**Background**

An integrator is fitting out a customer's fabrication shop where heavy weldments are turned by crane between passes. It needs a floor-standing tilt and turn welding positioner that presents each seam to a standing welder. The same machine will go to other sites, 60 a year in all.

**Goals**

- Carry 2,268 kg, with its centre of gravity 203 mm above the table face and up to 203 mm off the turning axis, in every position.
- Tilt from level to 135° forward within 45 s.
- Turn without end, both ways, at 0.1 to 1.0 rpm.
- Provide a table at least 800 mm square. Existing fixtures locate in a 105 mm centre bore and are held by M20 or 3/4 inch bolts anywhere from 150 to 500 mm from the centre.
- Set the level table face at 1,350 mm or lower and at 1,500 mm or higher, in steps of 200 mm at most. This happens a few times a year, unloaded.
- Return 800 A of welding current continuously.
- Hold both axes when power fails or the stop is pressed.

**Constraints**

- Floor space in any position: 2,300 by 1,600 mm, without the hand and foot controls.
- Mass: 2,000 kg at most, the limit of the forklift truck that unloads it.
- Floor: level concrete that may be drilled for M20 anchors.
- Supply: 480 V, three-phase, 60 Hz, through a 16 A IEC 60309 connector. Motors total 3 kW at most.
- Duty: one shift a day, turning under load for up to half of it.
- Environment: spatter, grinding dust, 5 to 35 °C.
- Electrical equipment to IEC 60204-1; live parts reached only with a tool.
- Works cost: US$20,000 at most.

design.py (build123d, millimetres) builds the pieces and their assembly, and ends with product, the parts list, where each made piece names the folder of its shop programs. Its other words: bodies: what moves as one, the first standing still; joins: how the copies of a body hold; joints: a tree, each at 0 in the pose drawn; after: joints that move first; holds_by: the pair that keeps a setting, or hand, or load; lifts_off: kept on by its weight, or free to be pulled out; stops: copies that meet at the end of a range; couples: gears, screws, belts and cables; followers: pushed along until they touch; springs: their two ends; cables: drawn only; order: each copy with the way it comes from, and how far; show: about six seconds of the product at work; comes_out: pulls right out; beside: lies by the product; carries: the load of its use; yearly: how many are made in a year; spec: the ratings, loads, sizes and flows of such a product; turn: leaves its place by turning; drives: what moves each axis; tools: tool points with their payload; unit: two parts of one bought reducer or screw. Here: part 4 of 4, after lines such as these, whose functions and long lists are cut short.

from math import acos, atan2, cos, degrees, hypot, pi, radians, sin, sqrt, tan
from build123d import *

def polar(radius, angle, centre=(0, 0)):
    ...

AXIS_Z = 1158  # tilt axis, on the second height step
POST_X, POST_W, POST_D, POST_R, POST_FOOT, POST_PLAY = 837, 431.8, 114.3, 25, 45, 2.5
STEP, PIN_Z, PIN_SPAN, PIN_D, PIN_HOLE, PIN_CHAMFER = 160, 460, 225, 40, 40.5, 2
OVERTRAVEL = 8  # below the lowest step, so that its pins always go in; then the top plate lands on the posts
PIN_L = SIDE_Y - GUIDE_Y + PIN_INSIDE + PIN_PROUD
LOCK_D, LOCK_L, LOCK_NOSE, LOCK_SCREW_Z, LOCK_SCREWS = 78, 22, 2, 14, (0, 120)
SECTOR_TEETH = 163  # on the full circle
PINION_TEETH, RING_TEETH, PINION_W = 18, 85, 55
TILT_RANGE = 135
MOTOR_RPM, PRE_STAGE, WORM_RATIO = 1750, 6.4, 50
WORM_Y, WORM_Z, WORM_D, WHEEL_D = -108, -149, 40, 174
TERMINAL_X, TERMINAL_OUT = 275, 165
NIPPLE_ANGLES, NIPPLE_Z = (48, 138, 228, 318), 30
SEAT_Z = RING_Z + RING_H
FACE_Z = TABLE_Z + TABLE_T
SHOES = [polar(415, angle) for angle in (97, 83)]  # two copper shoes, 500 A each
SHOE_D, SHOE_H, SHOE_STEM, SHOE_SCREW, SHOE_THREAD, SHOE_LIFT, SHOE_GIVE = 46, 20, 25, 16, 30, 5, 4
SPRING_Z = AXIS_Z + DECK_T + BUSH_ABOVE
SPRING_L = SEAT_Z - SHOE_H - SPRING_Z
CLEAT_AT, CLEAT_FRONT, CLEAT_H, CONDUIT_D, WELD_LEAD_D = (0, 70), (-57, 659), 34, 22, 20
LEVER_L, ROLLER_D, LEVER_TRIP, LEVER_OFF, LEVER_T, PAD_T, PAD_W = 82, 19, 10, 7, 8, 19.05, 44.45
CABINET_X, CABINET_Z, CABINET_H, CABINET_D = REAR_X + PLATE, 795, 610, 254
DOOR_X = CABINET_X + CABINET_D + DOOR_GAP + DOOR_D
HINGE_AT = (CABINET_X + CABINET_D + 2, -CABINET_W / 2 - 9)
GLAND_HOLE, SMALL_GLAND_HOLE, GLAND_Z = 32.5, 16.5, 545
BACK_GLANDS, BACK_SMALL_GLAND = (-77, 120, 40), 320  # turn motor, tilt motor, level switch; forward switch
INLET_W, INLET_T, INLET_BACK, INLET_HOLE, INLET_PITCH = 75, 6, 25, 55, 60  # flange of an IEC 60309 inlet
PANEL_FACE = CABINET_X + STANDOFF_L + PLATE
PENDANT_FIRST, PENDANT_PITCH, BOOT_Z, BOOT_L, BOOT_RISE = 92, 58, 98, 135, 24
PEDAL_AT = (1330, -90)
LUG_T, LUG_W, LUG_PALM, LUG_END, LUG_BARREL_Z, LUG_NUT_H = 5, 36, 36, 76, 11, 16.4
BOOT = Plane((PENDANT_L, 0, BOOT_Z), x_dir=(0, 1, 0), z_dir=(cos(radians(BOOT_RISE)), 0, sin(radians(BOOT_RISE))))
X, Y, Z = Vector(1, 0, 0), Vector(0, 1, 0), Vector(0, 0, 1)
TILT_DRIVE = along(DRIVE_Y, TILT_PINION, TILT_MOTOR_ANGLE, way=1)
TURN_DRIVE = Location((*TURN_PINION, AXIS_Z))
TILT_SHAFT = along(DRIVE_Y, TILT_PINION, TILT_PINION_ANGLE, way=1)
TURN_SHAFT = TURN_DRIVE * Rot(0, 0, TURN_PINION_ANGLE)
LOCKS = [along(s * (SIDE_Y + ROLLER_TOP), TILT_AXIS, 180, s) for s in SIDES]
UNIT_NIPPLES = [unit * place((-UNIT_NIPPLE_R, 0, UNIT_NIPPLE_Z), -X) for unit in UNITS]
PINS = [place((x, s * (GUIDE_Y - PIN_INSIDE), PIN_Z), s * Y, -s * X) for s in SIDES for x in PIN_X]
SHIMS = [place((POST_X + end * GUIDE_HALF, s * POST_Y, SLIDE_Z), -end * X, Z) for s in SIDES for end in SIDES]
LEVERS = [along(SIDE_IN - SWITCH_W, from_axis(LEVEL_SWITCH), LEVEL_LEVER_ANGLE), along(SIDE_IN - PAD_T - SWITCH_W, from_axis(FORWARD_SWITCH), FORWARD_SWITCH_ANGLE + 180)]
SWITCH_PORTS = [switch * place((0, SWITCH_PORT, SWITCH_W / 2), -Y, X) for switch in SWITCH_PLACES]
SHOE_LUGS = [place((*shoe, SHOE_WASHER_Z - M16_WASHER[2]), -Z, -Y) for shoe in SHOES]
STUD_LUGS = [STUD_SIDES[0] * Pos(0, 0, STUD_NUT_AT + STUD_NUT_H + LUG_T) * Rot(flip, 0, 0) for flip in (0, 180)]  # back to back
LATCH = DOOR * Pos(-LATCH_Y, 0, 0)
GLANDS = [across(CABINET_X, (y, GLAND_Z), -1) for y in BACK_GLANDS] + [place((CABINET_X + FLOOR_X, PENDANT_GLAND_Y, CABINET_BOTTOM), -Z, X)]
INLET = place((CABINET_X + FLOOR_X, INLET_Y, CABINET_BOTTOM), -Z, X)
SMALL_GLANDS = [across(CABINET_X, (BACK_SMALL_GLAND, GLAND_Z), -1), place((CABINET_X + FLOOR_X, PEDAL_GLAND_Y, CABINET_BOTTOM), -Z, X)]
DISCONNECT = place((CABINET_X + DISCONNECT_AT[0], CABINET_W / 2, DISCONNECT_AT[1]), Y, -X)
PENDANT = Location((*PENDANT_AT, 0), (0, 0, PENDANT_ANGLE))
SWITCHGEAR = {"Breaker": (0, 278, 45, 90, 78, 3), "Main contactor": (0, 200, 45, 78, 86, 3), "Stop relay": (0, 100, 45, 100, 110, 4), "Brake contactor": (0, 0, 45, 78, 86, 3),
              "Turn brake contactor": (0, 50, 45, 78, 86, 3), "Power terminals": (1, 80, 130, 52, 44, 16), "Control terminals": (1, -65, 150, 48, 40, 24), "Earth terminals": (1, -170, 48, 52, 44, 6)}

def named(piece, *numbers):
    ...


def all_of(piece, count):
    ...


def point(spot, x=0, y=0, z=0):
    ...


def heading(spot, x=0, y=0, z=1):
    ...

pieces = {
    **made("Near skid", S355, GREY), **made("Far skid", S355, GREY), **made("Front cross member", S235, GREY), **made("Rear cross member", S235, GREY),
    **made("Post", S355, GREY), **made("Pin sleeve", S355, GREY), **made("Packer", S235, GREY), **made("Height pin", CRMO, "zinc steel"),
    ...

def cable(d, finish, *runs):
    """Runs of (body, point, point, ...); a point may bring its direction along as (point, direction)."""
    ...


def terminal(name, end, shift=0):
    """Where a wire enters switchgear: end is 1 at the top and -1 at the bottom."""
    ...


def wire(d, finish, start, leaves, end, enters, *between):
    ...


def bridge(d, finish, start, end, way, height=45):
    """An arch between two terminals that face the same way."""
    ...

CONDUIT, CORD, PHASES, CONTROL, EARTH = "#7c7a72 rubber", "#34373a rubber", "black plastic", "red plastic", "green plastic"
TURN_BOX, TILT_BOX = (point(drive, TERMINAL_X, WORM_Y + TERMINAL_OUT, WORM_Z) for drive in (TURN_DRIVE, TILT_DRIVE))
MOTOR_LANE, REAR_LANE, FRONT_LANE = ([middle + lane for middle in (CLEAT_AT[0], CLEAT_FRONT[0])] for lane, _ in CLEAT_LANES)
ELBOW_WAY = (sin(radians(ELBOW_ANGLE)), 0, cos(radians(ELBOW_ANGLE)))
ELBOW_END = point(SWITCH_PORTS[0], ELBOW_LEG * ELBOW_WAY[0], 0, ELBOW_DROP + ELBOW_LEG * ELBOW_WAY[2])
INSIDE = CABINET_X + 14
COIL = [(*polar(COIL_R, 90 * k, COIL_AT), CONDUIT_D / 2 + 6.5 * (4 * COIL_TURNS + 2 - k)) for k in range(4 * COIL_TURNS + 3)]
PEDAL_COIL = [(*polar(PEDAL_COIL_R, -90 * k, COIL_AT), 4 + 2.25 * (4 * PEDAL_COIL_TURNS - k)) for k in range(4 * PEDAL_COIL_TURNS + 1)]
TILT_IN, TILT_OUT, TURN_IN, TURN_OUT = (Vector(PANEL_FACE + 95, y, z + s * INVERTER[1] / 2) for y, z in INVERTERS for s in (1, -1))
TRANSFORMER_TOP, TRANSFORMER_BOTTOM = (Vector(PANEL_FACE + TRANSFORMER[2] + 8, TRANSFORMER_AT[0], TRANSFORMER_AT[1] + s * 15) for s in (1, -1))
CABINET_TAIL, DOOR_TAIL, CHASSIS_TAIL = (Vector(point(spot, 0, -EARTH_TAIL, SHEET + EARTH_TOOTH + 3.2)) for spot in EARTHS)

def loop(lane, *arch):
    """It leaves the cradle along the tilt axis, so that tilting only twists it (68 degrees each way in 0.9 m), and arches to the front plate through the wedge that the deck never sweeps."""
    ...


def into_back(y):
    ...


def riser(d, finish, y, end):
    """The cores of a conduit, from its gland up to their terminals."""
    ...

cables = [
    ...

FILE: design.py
    cable(WELD_LEAD_D, CONDUIT, ("cradle", (point(SHOE_LUGS[0], LUG_END, 0, LUG_BARREL_Z), -Y), (-100, 245, 1136), (-180, 160, 1141), (-205, 54, 1132), (-178, -11, 1120), (-112, -38, 1120), (-44, -10, 1130)),
          *loop(REAR_LANE, (105, 195, 1105), (262, 140, 1040), (405, 55, 915), (472, -40, 780)), ("chassis", (515, -84, 575), (610, -104, 525), (830, -95, 470), (990, -105, 440), (point(STUD_LUGS[1], LUG_END, 0, LUG_BARREL_Z), -Y))),
    cable(WELD_LEAD_D, CONDUIT, ("cradle", (point(SHOE_LUGS[1], LUG_END, 0, LUG_BARREL_Z), -Y), (-43, 224, 1168), (-158, 147, 1152), (-179, 54, 1143), (-159, 7, 1141), (-112, -12, 1141), (-65, 7, 1141)),
          *loop(FRONT_LANE, (75, 213, 1050), (232, 163, 990), (395, 30, 900), (469, -66, 778)), ("chassis", (515, -110, 575), (610, -130, 525), (830, -121, 470), (975, -127, 440), (point(STUD_LUGS[0], LUG_END, 0, LUG_BARREL_Z), -Y))),
    cable(CONDUIT_D, CONDUIT, ("chassis", (TILT_BOX, heading(TILT_DRIVE, 0, 1, 0)), (517, 238, 685), (496, 185, 668), (518, 133, 652), (575, 110, 632), (740, 112, 575), *into_back(BACK_GLANDS[1]))),
    cable(CONDUIT_D, CONDUIT, ("chassis", (ELBOW_END, heading(SWITCH_PORTS[0], *ELBOW_WAY)), (450, 505, 470), (520, 440, 405), (600, 335, 380), (655, 200, 400), (735, 85, 455), (880, 42, 528), *into_back(BACK_GLANDS[2]))),
    cable(8, CORD, ("chassis", (point(SWITCH_PORTS[1]), heading(SWITCH_PORTS[1])), (point(SWITCH_PORTS[1], z=28), heading(SWITCH_PORTS[1])), (580, 490, 750), (575, 420, 670), (650, 392, 600), (920, 388, 560),
                    *into_back(BACK_SMALL_GLAND))),
    cable(CONDUIT_D, CORD, ("chassis", (point(GLANDS[3], z=-14), -Z), (point(GLANDS[3], z=45), -Z)),
          ("base", (1290, -150, 300), (1400, -20, 160), *COIL, (1195, -60, 11), (1200, -380, 11), (1175, -560, 11), (1077, -717, 11), (948, -862, 11), (744, -993, 11), (526, -1059, 11), (285, -1075, 11),
           (65, -1055, 20), (-110, -1030, 72), (-250, -998, 122), (-342, -946, 148), (point(PENDANT * Location(BOOT), z=BOOT_L), heading(PENDANT * Location(BOOT), z=-1)))),
    cable(8, CORD, ("chassis", (point(SMALL_GLANDS[1], z=-14), -Z), (point(SMALL_GLANDS[1], z=30), -Z)),
          ("base", (1280, 90, 300), (1360, 265, 150), *PEDAL_COIL, (1400, 100, 4), (1330, 36, 4), (1250, 5, 10), (1205, -50, 40), ((PEDAL_AT[0] - 90, PEDAL_AT[1], 50), X))),

    riser(10, PHASES, BACK_GLANDS[0], terminal("Power terminals", -1, -50)), riser(10, PHASES, BACK_GLANDS[1], terminal("Power terminals", -1, 40)),
    wire(5, CONTROL, (INSIDE, BACK_GLANDS[2], GLAND_Z), X, terminal("Control terminals", -1, 60), Z, (PANEL_FACE + 48, 31, 604), (PANEL_FACE + 8, -3, 660)),
    wire(5, CONTROL, (INSIDE, BACK_SMALL_GLAND, GLAND_Z), X, terminal("Control terminals", -1, 40), Z, (PANEL_FACE + 90, 240, 570), (PANEL_FACE + 85, 35, 605)),
    wire(12, CONTROL, point(GLANDS[3], z=-2), Z, terminal("Control terminals", -1, -55), Z), wire(5, CONTROL, point(SMALL_GLANDS[1], z=-14), Z, terminal("Control terminals", -1, -20), Z),
    wire(10, PHASES, point(INLET, z=-INLET_BACK), Z, point(DISCONNECT, 0, -35, -32), Z),
    wire(10, PHASES, point(DISCONNECT, 0, 35, -32), Z, terminal("Breaker", 1), -Z, (PANEL_FACE + 90, 360, 1040)),
    bridge(8, PHASES, terminal("Breaker", -1, -2), terminal("Main contactor", -1), -1, 40),
    wire(5, PHASES, terminal("Breaker", -1, 12), -Z, TRANSFORMER_TOP, -Z),
    wire(8, PHASES, terminal("Main contactor", 1, -10), Z, TILT_IN, -Z, (PANEL_FACE + 60, 130, 1055), (PANEL_FACE + 85, -90, 1060)),
    wire(8, PHASES, terminal("Main contactor", 1, 10), Z, TURN_IN, -Z, (PANEL_FACE + 60, 140, 1075), (PANEL_FACE + 85, -210, 1075)),
    wire(8, PHASES, TILT_OUT + 35 * Y, -Z, terminal("Power terminals", 1, 40), -Z, (PANEL_FACE + 69, -53, 791), (PANEL_FACE + 35, 64, 825)),
    bridge(4, CONTROL, TILT_OUT + 15 * Y, terminal("Brake contactor", -1, -12), -1, 20),
    wire(5, PHASES, terminal("Brake contactor", -1, 12), -Z, terminal("Power terminals", 1, 15), -Z),
    wire(8, PHASES, TURN_OUT + 25 * Y, -Z, terminal("Power terminals", 1, -50), -Z, (PANEL_FACE + 123, -179, 769), (PANEL_FACE + 88, -31, 800)),
    bridge(5, PHASES, terminal("Main contactor", 1, -19), terminal("Turn brake contactor", 1, 12), 1),
    bridge(5, PHASES, terminal("Turn brake contactor", 1), terminal("Brake contactor", 1, 12), 1, 19),
    wire(4, CONTROL, TURN_OUT, -Z, terminal("Turn brake contactor", -1, -19), Z, (PANEL_FACE + 145, -205, 745), (PANEL_FACE + 120, -10, 815)),
    wire(5, PHASES, terminal("Turn brake contactor", -1, -12), -Z, terminal("Power terminals", 1, -25), -Z, (PANEL_FACE + 60, 48, 820)),
    wire(5, CONTROL, TILT_OUT - 20 * Y, -Z, terminal("Control terminals", 1, -40), -Z),
    wire(5, CONTROL, TURN_OUT - 20 * Y, -Z, terminal("Control terminals", 1, -65), -Z),
    wire(5, CONTROL, TRANSFORMER_BOTTOM, -Z, terminal("Control terminals", -1, 15), Z, (PANEL_FACE + 105, 190, 660), (PANEL_FACE + 100, 15, 650)),
    wire(5, CONTROL, terminal("Control terminals", 1, 10), Z, terminal("Stop relay", -1, -12), Z),
    bridge(4, CONTROL, terminal("Stop relay", 1, -12), terminal("Brake contactor", 1), 1, 30),
    bridge(3, CONTROL, terminal("Stop relay", -1, -19), terminal("Turn brake contactor", -1, -5), -1, 14),
    bridge(4, CONTROL, terminal("Stop relay", -1, 12), terminal("Main contactor", -1, -16), -1, 30),

    wire(4, EARTH, point(INLET, 13, 0, -INLET_BACK), Z, terminal("Earth terminals", -1, 4), Z, (PANEL_FACE + 150, 250, 580), (PANEL_FACE + 120, -90, 600)),
    wire(4, EARTH, terminal("Earth terminals", -1, -20), -Z, CABINET_TAIL, Z, (PANEL_FACE + 15, -310, 605)),
    wire(4, EARTH, terminal("Earth terminals", -1, -12), -Z, CHASSIS_TAIL, Z, (PANEL_FACE + 20, -300, 585)),
    wire(4, EARTH, terminal("Earth terminals", 1, 16), Z, TILT_OUT - 70 * X - 10 * Y, Z), wire(4, EARTH, terminal("Earth terminals", 1, -4), Z, TURN_OUT - 35 * X + 35 * Y, Z),
    wire(4, EARTH, (INSIDE, BACK_GLANDS[0] - 6, GLAND_Z), X, terminal("Earth terminals", -1, 12), Z, (PANEL_FACE + 45, -120, 600)),
    wire(4, EARTH, (INSIDE, BACK_GLANDS[1] - 6, GLAND_Z), X, terminal("Earth terminals", -1, 20), Z, (PANEL_FACE + 62, 60, 560), (PANEL_FACE + 55, -110, 580)),
    cable(4, EARTH, ("chassis", (terminal("Earth terminals", 1, -20), Z), (PANEL_FACE + 45, -290, 770), (PANEL_FACE + 90, -385, 680), (DOOR_X - 90, -390, 590)), ("door", (DOOR_TAIL, Z))),
]


def put(copies_put, way=None, travel=None, **more):
    step = {"put": [copies_put] if isinstance(copies_put, str) else copies_put, **more}
    return {**step, "from": list(way), "travel": travel} if way is not None else step


def group(name, *steps):
    return {"group": name, "steps": list(steps)}


def gearmotor(n):
    return [f"{piece}-{n}" for piece in ("Reducer case", "Reducer output", "Reducer worm", "Motor stator", "Motor rotor", "Motor brake", "Fan cowl")]


def shaft_group(name, n, spot, *under_the_pinion):
    return group(name, put(f"{name.capitalize()}-1"), *[put(part, heading(spot), 140) for part in under_the_pinion], put([f"Reducer key-{n}", f"Pinion key-{2 * n - 1}"], heading(spot, 1, 0, 0), 30),
                 put(f"Pinion key-{2 * n}", heading(spot, -1, 0, 0), 30), put(f"Pinion-{n}", heading(spot), 140))


def shaft_end(n, way):
    return [put(f"End washer-{n}", way, 70), put(f"Shaft lock washer-{n}", way, 70), put(f"Shaft bolt-{n}", way, 90)]


def earth_point(n, way, fastener):
    return [put(f"Toothed washer-{n}", way, 20), put(f"Earth terminal-{n}", way, 20), put(fastener, way, 20)]


def guide_group(n, way):
    return group(f"guide {n}", put(f"Post guide-{n}"), put(named("Pin keeper", 2 * n - 1, 2 * n), -way, 40))


def guide_pad(n):
    """Shim, pad and screws go in from below, once the chassis is painted."""
    inward = heading(SHIMS[n - 1])
    return [put(f"Pad shim-{n}", -Z, 700), put(f"Guide pad-{n}", -Z, 700), put(named("Pad screw", *range(4 * n - 3, 4 * n + 1)), path=[[30 * v for v in inward], [0, 0, -700]])]


def height_pin(n):
    """It is pushed in with its flat up, and locked by half a turn."""
    name, way = PIN_NAMES[n - 1], OUTWARD[n - 1]
    return [group(name, put(f"Height pin-{n}"), put(f"Ring pin-{n}", Z, 65)), put(f"@{name}", way, 240, turn={"at": point(PINS[n - 1]), "axis": list(way), "angle": PIN_TURN})]


def trunnion_bearing(n, side, way, dowels):
    """The bracket rests on its jack screw, which sets the mesh; then it is bolted, reamed and dowelled."""
    name = f"{side.lower()} bearing"
    return [put(f"Trunnion spacer-{n}", way, 120),
            group(name, put(f"{side} bearing housing-1"), put([f"Trunnion bearing inner-{n}", f"Trunnion bearing outer-{n}"], -way, 60), put(f"Bearing nipple-{n}", heading(UNIT_NIPPLES[n - 1]), 20)),
            put(f"@{name}", way, 120), put(named("Bearing bolt", 3 * n - 2, 3 * n - 1, 3 * n), way, 60), put(named("Bearing dowel", *dowels), way, 60), put(f"Lock collar-{n}", way, 70),
            *[put(f"Set screw-{2 * n + k - 1}", heading(LOCKS[n - 1], *polar(1, angle), 0), 20) for k, angle in enumerate(LOCK_SCREWS)]]


def weld_shoe(n):
    name = SHOE_NAMES[n - 1]
    return [group(name, put(f"Shoe bush-{n}"), put(f"Shoe spring-{n}", Z, 80), put(f"Weld shoe-{n}", Z, 170), *[put(f"{piece}-{n}", -Z, 50) for piece in ("Shoe washer", "Cable lug", "Lug nut")]),
            put(f"@{name}", -Z, 360)]


def sleeves(post):
    return named("Pin sleeve", *range(8 * post - 7, 8 * post + 1))


def welds(piece, *others):
    return [[piece, other, "weld"] for other in others]


SIDE_PLATES = ("Near side plate-1", "Far side plate-1")
PENDANT_PARTS = ["Pendant back-1", "Pendant front-1", "Pendant ring-1", "Pendant boot-1", *all_of("Double button", 2), "Stop bar-1", "Reset button-1", "Knob bezel-1", "Speed knob-1", "Stop mushroom-1"]
PIN_NAMES = ("near front pin", "near rear pin", "far front pin", "far rear pin")
SHOE_NAMES = ("front shoe", "rear shoe")
OUTWARD, PIN_TURN = [-Y, -Y, Y, Y], 180
UNDER_THE_REAR = [[-90, 0, 0], [0, 0, -150], [400, 0, 0]]
TILT_RATIO, TURN_RATIO = SECTOR_TEETH / PINION_TEETH, RING_TEETH / PINION_TEETH
OUTPUT_TORQUE, OUTPUT_SPEED, SPUR_EFFICIENCY = 1310, 6 * MOTOR_RPM / (PRE_STAGE * WORM_RATIO), 0.95  # 8.19 N m x 320 x 0.5; degrees a second
TORQUE_LIMIT = 1.15  # of the inverters; on tilt it keeps the support bearing under 23 kN, the keys at 290 MPa and the sector's roots at 300
PAYLOAD, LOAD_HEIGHT, LOAD_OFFSET = 2268, 203, 203
TILT_LOAD = round(9.81 * PAYLOAD * hypot(FACE_Z - AXIS_Z + LOAD_HEIGHT, LOAD_OFFSET) / 1000, -2)

order = [
    put("Near skid-1"), put(["Front cross member-1", "Rear cross member-1"], Y, 60), put("Far skid-1", Y, 200),
    put(all_of("Packer", 2), Z, 100),
    *[step for n in (1, 2) for step in (group(f"post {n}", put(f"Post-{n}"), put(sleeves(n), Y, 130)), put(f"@post {n}", Z, 200))],
    group("chassis", put("Far side plate-1"), put("Pinion guard-1", -Y, 60), guide_group(2, Y), put("@guide 2", -Y, 60), put("Drive plate-1", -Y, 60), put(["Front plate-1", "Rear plate-1"], -Y, 60),
          group("near side", put("Near side plate-1"), guide_group(1, -Y), put("@guide 1", Y, 60)), put("@near side", -Y, 200), put("Top plate-1", Z, 60),
          put(["Front eye-1", "Jack block-1"], -Y, 60), put(["Front eye-2", "Jack block-2", "Tilt lock block-1"], Y, 60), *[step for n in (1, 2, 3, 4) for step in guide_pad(n)],
          put(gearmotor(1), path=[[0, -30, 0], heading(TILT_DRIVE, 1000, 0, 0)]), put(all_of("Tilt drive screw", 4), Y, 200), put(all_of("Screw plug", 4), Y, 40),
          put("Tilt lock spacer-1", Y, 60), put("Tilt lock screw-1", Y, 120)),
    put("@chassis", Z, 750),
    *[step for n in (1, 2, 3, 4) for step in height_pin(n)],
    shaft_group("tilt shaft", 1, TILT_SHAFT), put("@tilt shaft", Y, 450), put("Shaft spacer-1", Y, 100),
    put(["Support bearing housing-1", "Support bearing insert-1"], Y, 100), put(all_of("Support bolt", 4), Y, 60), *shaft_end(1, Y), *shaft_end(2, -Y),
    group("forward switch", put(["Limit switch-2", "Switch lever-2"]), put("Small gland-3", heading(SWITCH_PORTS[1]), 20)),
    put("Switch pad-1", path=[[0, -10, 0], [-500, 0, 0]]), put("@forward switch", path=[[0, -10, 0], [-500, 0, 0]]), put(all_of("Forward switch screw", 2), Y, 50),
    group("level switch", put(["Limit switch-1", "Switch lever-1"]), put("Conduit elbow-1", -Z, 30)), put("@level switch", -Y, 80), put(all_of("Level switch screw", 2), Y, 40),
    put("Cable cleat-2", X, 50), put("Cleat screw-2", X, 60),
    group("weld stud", put("Weld stud-1"), *[put(copy, X, 120) for copy in ("Stud lug-1", "Stud lug-2", "Stud nut-1", "Stud washer-1", "Stud insulator-1")]), put("@weld stud", path=UNDER_THE_REAR),
    *[put(copy, X, 80) for copy in ("Stud insulator-2", "Stud washer-2", "Stud nut-2", "Stud nut-3")],
    group("cradle", put("Deck-1"), put("Near cheek-1", -Y, 50), put("Far cheek-1", Y, 50), put("Trunnion-1", -Y, 60), put("Trunnion-2", Y, 60),
          put(all_of("Ring button", 8), Z, 70), put("Sector-1", Y, 180), put(all_of("Sector dowel", 2) + all_of("Sector screw", 5), Y, 80),
          put(gearmotor(2), -Z, 300), put(all_of("Turn drive screw", 5), Z, 80),
          put(["Outer ring-1", "Ring balls-1", "Inner ring-1"], Z, 120), put(all_of("Ring screw", 16), Z, 100),
          *[put(f"Grease nipple-{k + 1}", (*polar(1, a), 0), 20) for k, a in enumerate(NIPPLE_ANGLES)],
          shaft_group("turn shaft", 2, TURN_SHAFT, ["Turn bearing inner-1", "Turn bearing outer-1"], "Shaft spacer-2"), put("@turn shaft", Z, 380), *shaft_end(3, Z), *shaft_end(4, -Z),
          put("Pinion hood-1", Z, 120), put(all_of("Hood screw", 2), Z, 40),
          put("Cable cleat-1", -Z, 50), put("Cleat screw-1", -Z, 60), put(all_of("Table dowel", 2), Z, 40)),
    put("@cradle", path=[[-15, 0, 5], [0, 0, 700]]),
    put(all_of("Jam nut", 2), Z, 20), put(all_of("Jack screw", 2), Z, 40),
    *trunnion_bearing(1, "Near", -Y, [1]), *trunnion_bearing(2, "Far", Y, [2, 3]),
    put(["Forward dog-1", "Level dog-1"], -Y, 40), put(all_of("Dog washer", 2), -Y, 40), put(all_of("Dog bolt", 2), -Y, 40),
    put("Stop block-1", Z, 120), put(all_of("Stop bolt", 2), -Y, 60),
    group("table", put("Table plate-1"), put(all_of("Table channel", 4), -Z, 60), put("Table disc-1", -Z, 60)), put("@table", Z, 100), put(all_of("Table screw", 6), Z, 140),
    *weld_shoe(1), *weld_shoe(2), put(all_of("Bush washer", 4), -Z, 50), put(all_of("Bush screw", 4), -Z, 50),
    group("cabinet", put("Cabinet wrap-1"), put("Cabinet top-1", Z, 50), put("Cabinet floor-1", -Z, 50), put("Door collar-1", X, 40), put("Door collar-2", X, 40),
          put(all_of("Hinge middle", 2), -Y, 40), put(all_of("Standoff", 4) + ["Earth stud-1"], -X, 30), *earth_point(1, X, "Earth nut-1"),
          put(all_of("Gland", 3) + ["Small gland-1"], -X, 30), put(named("Gland nut", 1, 2, 3) + ["Small gland nut-1"], X, 30),
          put(["Gland-4", "Mains inlet-1", "Small gland-2"], -Z, 40), put(all_of("Inlet screw", 4), -Z, 30), put(["Gland nut-4", "Small gland nut-2"] + all_of("Inlet nut", 4), Z, 30),
          put("Disconnect-1", -Y, 30), put("Disconnect handle-1", Y, 30)),
    put("@cabinet", X, 100), put(all_of("Cabinet washer", 4), X, 30), put(all_of("Cabinet screw", 4), X, 30), *earth_point(3, X, "Earth screw-1"),
    group("panel", put("Mounting panel-1"), put(all_of("Rail", 2), X, 30), put(all_of("Rail screw", 4), X, 30),
          *[put(f"{name}-1", Y, 460) for name in sorted(SWITCHGEAR, key=lambda name: SWITCHGEAR[name][1])],
          put([*all_of("Inverter", 2), "Transformer-1"], X, 60), put(all_of("Gear screw", 12), X, 30)),
    put("@panel", X, 300), put(all_of("Panel screw", 4), X, 30),
    group("door", put("Cabinet door-1"), put(all_of("Hinge knuckle", 4), -Y, 40), put("Earth stud-2", X, 30), *earth_point(2, -X, "Earth nut-2"),
          put("Door gasket-1", -X, 40), put(["Latch housing-1", "Latch knob-1"], X, 60), put("Latch nut-1", -X, 40),
          put("Latch cam-1", -X, 20), put("Cam screw-1", -X, 20)),
    put("@door", path=[[0, -12, 0], [200, 0, 0]]), put(all_of("Hinge pin", 2), Z, 120), put(all_of("Hinge screw", 2), -Y, 40),
    put(PENDANT_PARTS, Z, 150), put("Foot switch-1", X, 200),
]

product = {
    "name": "Tilt and turn welding positioner, 2,268 kg",
    "yearly": 60,
    "pieces": pieces,
    "bodies": {
        "base": ["Near skid-1"],
        "chassis": [*SIDE_PLATES, "Front plate-1", "Rear plate-1", "Top plate-1", *all_of("Post guide", 2), *all_of("Guide pad", 4), "Drive plate-1", "Pinion guard-1", *all_of("Front eye", 2), *all_of("Jack block", 2),
                    *all_of("Pad shim", 4), *all_of("Pad screw", 16), *all_of("Pin keeper", 4), *all_of("Bearing dowel", 3), *all_of("Screw plug", 4), "Tilt lock block-1", "Tilt lock spacer-1", "Tilt lock screw-1", "Near bearing housing-1", "Far bearing housing-1", *all_of("Bearing nipple", 2),
                    *all_of("Jack screw", 2), *all_of("Jam nut", 2), "Stop block-1", *all_of("Stop bolt", 2), *all_of("Trunnion bearing outer", 2), *all_of("Bearing bolt", 6), "Support bearing housing-1", *all_of("Support bolt", 4),
                    "Reducer case-1", "Motor stator-1", "Motor brake-1", "Fan cowl-1", *all_of("Tilt drive screw", 4), *all_of("Limit switch", 2), "Switch pad-1", *all_of("Level switch screw", 2),
                    *all_of("Forward switch screw", 2), "Conduit elbow-1", *all_of("Stud lug", 2), "Weld stud-1", *all_of("Stud insulator", 2), *all_of("Stud washer", 2), *all_of("Stud nut", 3), "Cable cleat-2", "Cleat screw-2",
                    "Cabinet wrap-1", "Cabinet top-1", "Cabinet floor-1", *all_of("Door collar", 2), *all_of("Cabinet screw", 4), *all_of("Cabinet washer", 4), *all_of("Hinge middle", 2), *all_of("Hinge pin", 2), *all_of("Hinge screw", 2), *all_of("Standoff", 4), "Mounting panel-1", *all_of("Panel screw", 4),
                    *all_of("Rail", 2), *all_of("Inverter", 2), "Transformer-1", *all_of("Rail screw", 4), *all_of("Gear screw", 12), *[f"{name}-1" for name in SWITCHGEAR], "Disconnect-1", "Disconnect handle-1",
                    "Earth stud-1", "Earth nut-1", "Earth screw-1", *named("Earth terminal", 1, 3), *named("Toothed washer", 1, 3),
                    "Mains inlet-1", *all_of("Inlet screw", 4), *all_of("Inlet nut", 4), *all_of("Gland", 4), *all_of("Gland nut", 4), *all_of("Small gland", 3), *all_of("Small gland nut", 2)],
        "cradle": ["Deck-1", "Near cheek-1", "Far cheek-1", *all_of("Trunnion", 2), *all_of("Trunnion spacer", 2), *all_of("Trunnion bearing inner", 2), *all_of("Lock collar", 2), *all_of("Set screw", 4), *all_of("Ring button", 8), "Sector-1",
                   *all_of("Sector screw", 5), *all_of("Sector dowel", 2), "Forward dog-1", "Level dog-1", *all_of("Dog washer", 2), *all_of("Dog bolt", 2),
                   "Reducer case-2", "Motor stator-2", "Motor brake-2", "Fan cowl-2", *all_of("Turn drive screw", 5), "Turn bearing outer-1", "Outer ring-1", *all_of("Grease nipple", 4), *all_of("Ring screw", 16),
                   "Ring balls-1",  # their cage goes round at half the table's speed
                   *all_of("Shoe bush", 2), *all_of("Bush washer", 4), *all_of("Bush screw", 4), *all_of("Shoe spring", 2), "Cable cleat-1", "Cleat screw-1", "Pinion hood-1", *all_of("Hood screw", 2)],
        "table": ["Table plate-1", *all_of("Table channel", 4), "Table disc-1", "Inner ring-1", *all_of("Table screw", 6), *all_of("Table dowel", 2)],
        "tilt pinion": ["Tilt shaft-1", "Pinion-1", "Reducer output-1", "Reducer key-1", *named("Pinion key", 1, 2), "Shaft spacer-1", "Support bearing insert-1", *named("End washer", 1, 2),
                        *named("Shaft lock washer", 1, 2), *named("Shaft bolt", 1, 2)],
        "turn pinion": ["Turn shaft-1", "Pinion-2", "Reducer output-2", "Reducer key-2", *named("Pinion key", 3, 4), "Shaft spacer-2", "Turn bearing inner-1", *named("End washer", 3, 4),
                        *named("Shaft lock washer", 3, 4), *named("Shaft bolt", 3, 4)],
        "tilt worm": ["Reducer worm-1"], "turn worm": ["Reducer worm-2"], "tilt rotor": ["Motor rotor-1"], "turn rotor": ["Motor rotor-2"],
        **{name: [f"{piece}-{k + 1}" for piece in ("Weld shoe", "Shoe washer", "Cable lug", "Lug nut")] for k, name in enumerate(SHOE_NAMES)},
        "level lever": ["Switch lever-1"], "forward lever": ["Switch lever-2"],
        "door": ["Cabinet door-1", "Door gasket-1", *all_of("Hinge knuckle", 4), "Latch housing-1", "Latch nut-1", "Earth stud-2", "Toothed washer-2", "Earth terminal-2", "Earth nut-2"],
        "latch": ["Latch knob-1", "Latch cam-1", "Cam screw-1"],
        **{name: [f"Height pin-{k + 1}", f"Ring pin-{k + 1}"] for k, name in enumerate(PIN_NAMES)},
    },
    "joins": [  # MAG fillet welds on plate, TIG on the cabinet
        *[join for skid in ("Near skid-1", "Far skid-1") for join in welds(skid, "Front cross member-1", "Rear cross member-1")],
        *welds("Packer-1", "Near skid-1", "Post-1"), *welds("Packer-2", "Far skid-1", "Post-2"), *welds("Post-1", *sleeves(1)), *welds("Post-2", *sleeves(2)),
        *[join for post in all_of("Post", 2) for join in welds(post, "Front cross member-1", "Rear cross member-1")],
        *[join for k, side in enumerate(SIDE_PLATES) for join in welds(side, "Front plate-1", "Rear plate-1", "Top plate-1", f"Post guide-{k + 1}", f"Jack block-{k + 1}", f"Front eye-{k + 1}")],
        *welds("Post guide-1", "Pin keeper-1", "Pin keeper-2"), *welds("Post guide-2", "Pin keeper-3", "Pin keeper-4"),
        *welds("Top plate-1", "Rear plate-1", "Drive plate-1"), *welds("Pinion guard-1", "Drive plate-1", "Far side plate-1"), *welds("Far side plate-1", "Tilt lock block-1"),
        *welds("Drive plate-1", "Post guide-2"),  # on a mandrel that holds its pilot in line with the support bearing
        *welds("Near cheek-1", "Deck-1", "Trunnion-1"), *welds("Far cheek-1", "Deck-1", "Trunnion-2"),
        *[join for channel in all_of("Table channel", 4) for join in welds(channel, "Table plate-1", "Table disc-1")],
        *welds("Cabinet wrap-1", "Cabinet top-1", "Cabinet floor-1", *all_of("Hinge middle", 2)), *welds("Cabinet door-1", *all_of("Hinge knuckle", 4)),
        *[join for collar in all_of("Door collar", 2) for join in welds(collar, "Cabinet wrap-1", "Cabinet top-1", "Cabinet floor-1")],
        *[[copy, "Deck-1", "press"] for copy in all_of("Ring button", 8)],
        *[[copy, "Sector-1", "press"] for copy in all_of("Sector dowel", 2)], *[[copy, "Inner ring-1", "press"] for copy in all_of("Table dowel", 2)],
        *[[copy, "Cabinet wrap-1", "press"] for copy in all_of("Standoff", 4) + ["Earth stud-1"]], ["Earth stud-2", "Cabinet door-1", "press"],  # self-clinching
        *[[f"Bearing dowel-{k + 1}", f"{side} bearing housing-1", "press"] for k, side in enumerate(("Near", "Far", "Far"))], ["Turn bearing inner-1", "Turn shaft-1", "press"],
        ["Door gasket-1", "Cabinet door-1", "glue"],
        *[[f"{name}-1", f"Rail-{sizes[0] + 1}", "clamp"] for name, sizes in SWITCHGEAR.items()],
        *[[f"Ring pin-{n}", f"Height pin-{n}", "snap"] for n in (1, 2, 3, 4)],
    ],

    "joints": [
        {"name": "height", "type": "slide", "on": "base", "moves": "chassis", "at": [POST_X, 0, PIN_Z], "axis": [0, 0, 1], "range": [-STEP - OVERTRAVEL, 2 * STEP], "lifts_off": True,
         "after": {f"{name}.slide": PIN_L for name in PIN_NAMES},
         "holds_by": ["Height pin-1", "Near side plate-1"]},  # set with a crane; its 1,060 kg hang level on slings of 1,380 in front and 1,600 behind, 55 shorter on the sector's side; in four steps only
        {"name": "tilt", "type": "hinge", "on": "chassis", "moves": "cradle", "at": [0, 0, AXIS_Z], "axis": [0, -1, 0], "range": [0, TILT_RANGE]},  # between the limit switches; the hard stops lie just beyond
        {"name": "turn", "type": "hinge", "on": "cradle", "moves": "table", "at": [0, 0, SEAT_Z], "axis": [0, 0, 1]},
        *[joint for axis, body, drive in (("tilt", "chassis", TILT_DRIVE), ("turn", "cradle", TURN_DRIVE)) for joint in (
            {"name": f"{axis} pinion", "type": "hinge", "on": body, "moves": f"{axis} pinion", "at": point(drive), "axis": heading(drive)},
            {"name": f"{axis} worm", "type": "hinge", "on": body, "moves": f"{axis} worm", "at": point(drive, 0, WORM_Y, WORM_Z), "axis": heading(drive, 1, 0, 0)},
            {"name": f"{axis} rotor", "type": "hinge", "on": body, "moves": f"{axis} rotor", "at": point(drive, TERMINAL_X, WORM_Y, WORM_Z), "axis": heading(drive, 1, 0, 0)})],
        *[{"name": name, "type": "slide", "on": "cradle", "moves": name, "at": [*shoe, SPRING_Z], "axis": [0, 0, 1], "range": [-SHOE_GIVE, SHOE_LIFT]} for name, shoe in zip(SHOE_NAMES, SHOES)],
        {"name": "level lever", "type": "hinge", "on": "chassis", "moves": "level lever", "at": point(LEVERS[0]), "axis": [0, -1, 0], "range": [-LEVER_TRIP, 20]},
        {"name": "forward lever", "type": "hinge", "on": "chassis", "moves": "forward lever", "at": point(LEVERS[1]), "axis": [0, 1, 0], "range": [0, 30]},
        {"name": "door", "type": "hinge", "on": "chassis", "moves": "door", "at": [*HINGE_AT, CABINET_Z], "axis": [0, 0, -1], "range": [0, 207],
         "after": {"latch": 90}, "holds_by": ["Latch cam-1", "Cabinet wrap-1"]},
        {"name": "latch", "type": "hinge", "on": "door", "moves": "latch", "at": point(LATCH), "axis": [1, 0, 0], "range": [0, 90], "holds_by": ["Latch knob-1", "Latch housing-1"]},
        *[{"name": name, "type": "turn-slide", "on": "base", "moves": name, "at": point(pin), "axis": list(way), "range": {"slide": [0, PIN_L], "turn": [0, PIN_TURN]}, "comes_out": True, "after": {f"{name}.turn": PIN_TURN}}
          for name, pin, way in zip(PIN_NAMES, PINS, OUTWARD)],
    ],
    "stops": [{"joint": "height", "at": -STEP - OVERTRAVEL, "between": ["Top plate-1", "Post-1"]}],
    "couples": [
        {"follows": "tilt pinion", "drive": "tilt", "ratio": TILT_RATIO, "between": ["Pinion-1", "Sector-1"]},
        {"follows": "turn pinion", "drive": "turn", "ratio": TURN_RATIO, "between": ["Pinion-2", "Inner ring-1"]},
        *[couple for n, axis in ((1, "tilt"), (2, "turn")) for couple in (
            {"follows": f"{axis} worm", "drive": f"{axis} pinion", "ratio": WORM_RATIO, "between": [f"Reducer worm-{n}", f"Reducer output-{n}"], "unit": True},
            {"follows": f"{axis} rotor", "drive": f"{axis} worm", "ratio": PRE_STAGE, "between": [f"Motor rotor-{n}", f"Reducer worm-{n}"], "unit": True})],
    ],
    "followers": [*[{"joint": name, "between": [f"Weld shoe-{k + 1}", "Table disc-1"], "toward": 1} for k, name in enumerate(SHOE_NAMES)],
                  {"joint": "level lever", "between": ["Switch lever-1", "Level dog-1"], "toward": -1}, {"joint": "forward lever", "between": ["Switch lever-2", "Forward dog-1"], "toward": -1}],
    "springs": [{"copy": f"Shoe spring-{k + 1}", "from": ["cradle", [*shoe, SPRING_Z]], "to": [SHOE_NAMES[k], [*shoe, SPRING_Z + SPRING_L]]} for k, shoe in enumerate(SHOES)],
    "drives": [{"joint": axis, "by": [f"Motor stator-{n}", f"Motor rotor-{n}"], "rated": round(OUTPUT_TORQUE * ratio * SPUR_EFFICIENCY, -2) - 100, "peak": round(TORQUE_LIMIT * OUTPUT_TORQUE * ratio * SPUR_EFFICIENCY, -2),
                "speed": round(OUTPUT_SPEED / ratio, 1), "brake": True} for n, axis, ratio in ((1, "tilt", TILT_RATIO), (2, "turn", TURN_RATIO))],
    "tools": [{"on": "Table plate-1", "at": [0, 0, FACE_Z + LOAD_HEIGHT], "payload_kg": PAYLOAD}],
    "carries": [{"on": ["Table plate-1"], "newtons": round(9.81 * PAYLOAD)}],
    "cables": cables,
    "beside": PENDANT_PARTS + ["Foot switch-1"],
    "order": order,
    "show": [{"move": {"tilt": 45, "turn": 45}, "seconds": 1.2}, {"move": {"tilt": 90, "turn": 180}, "seconds": 1.6}, {"move": {"tilt": TILT_RANGE, "turn": 270}, "seconds": 1.4},
             {"move": {"tilt": 0, "turn": 360}, "seconds": 2.2}],
    "spec": {"grams": 1260000,
             "volts": 480, "watts": 3000, "loads": [{"joint": "tilt", "newton_metres": TILT_LOAD}, {"joint": "turn", "newton_metres": 4519}]},
}
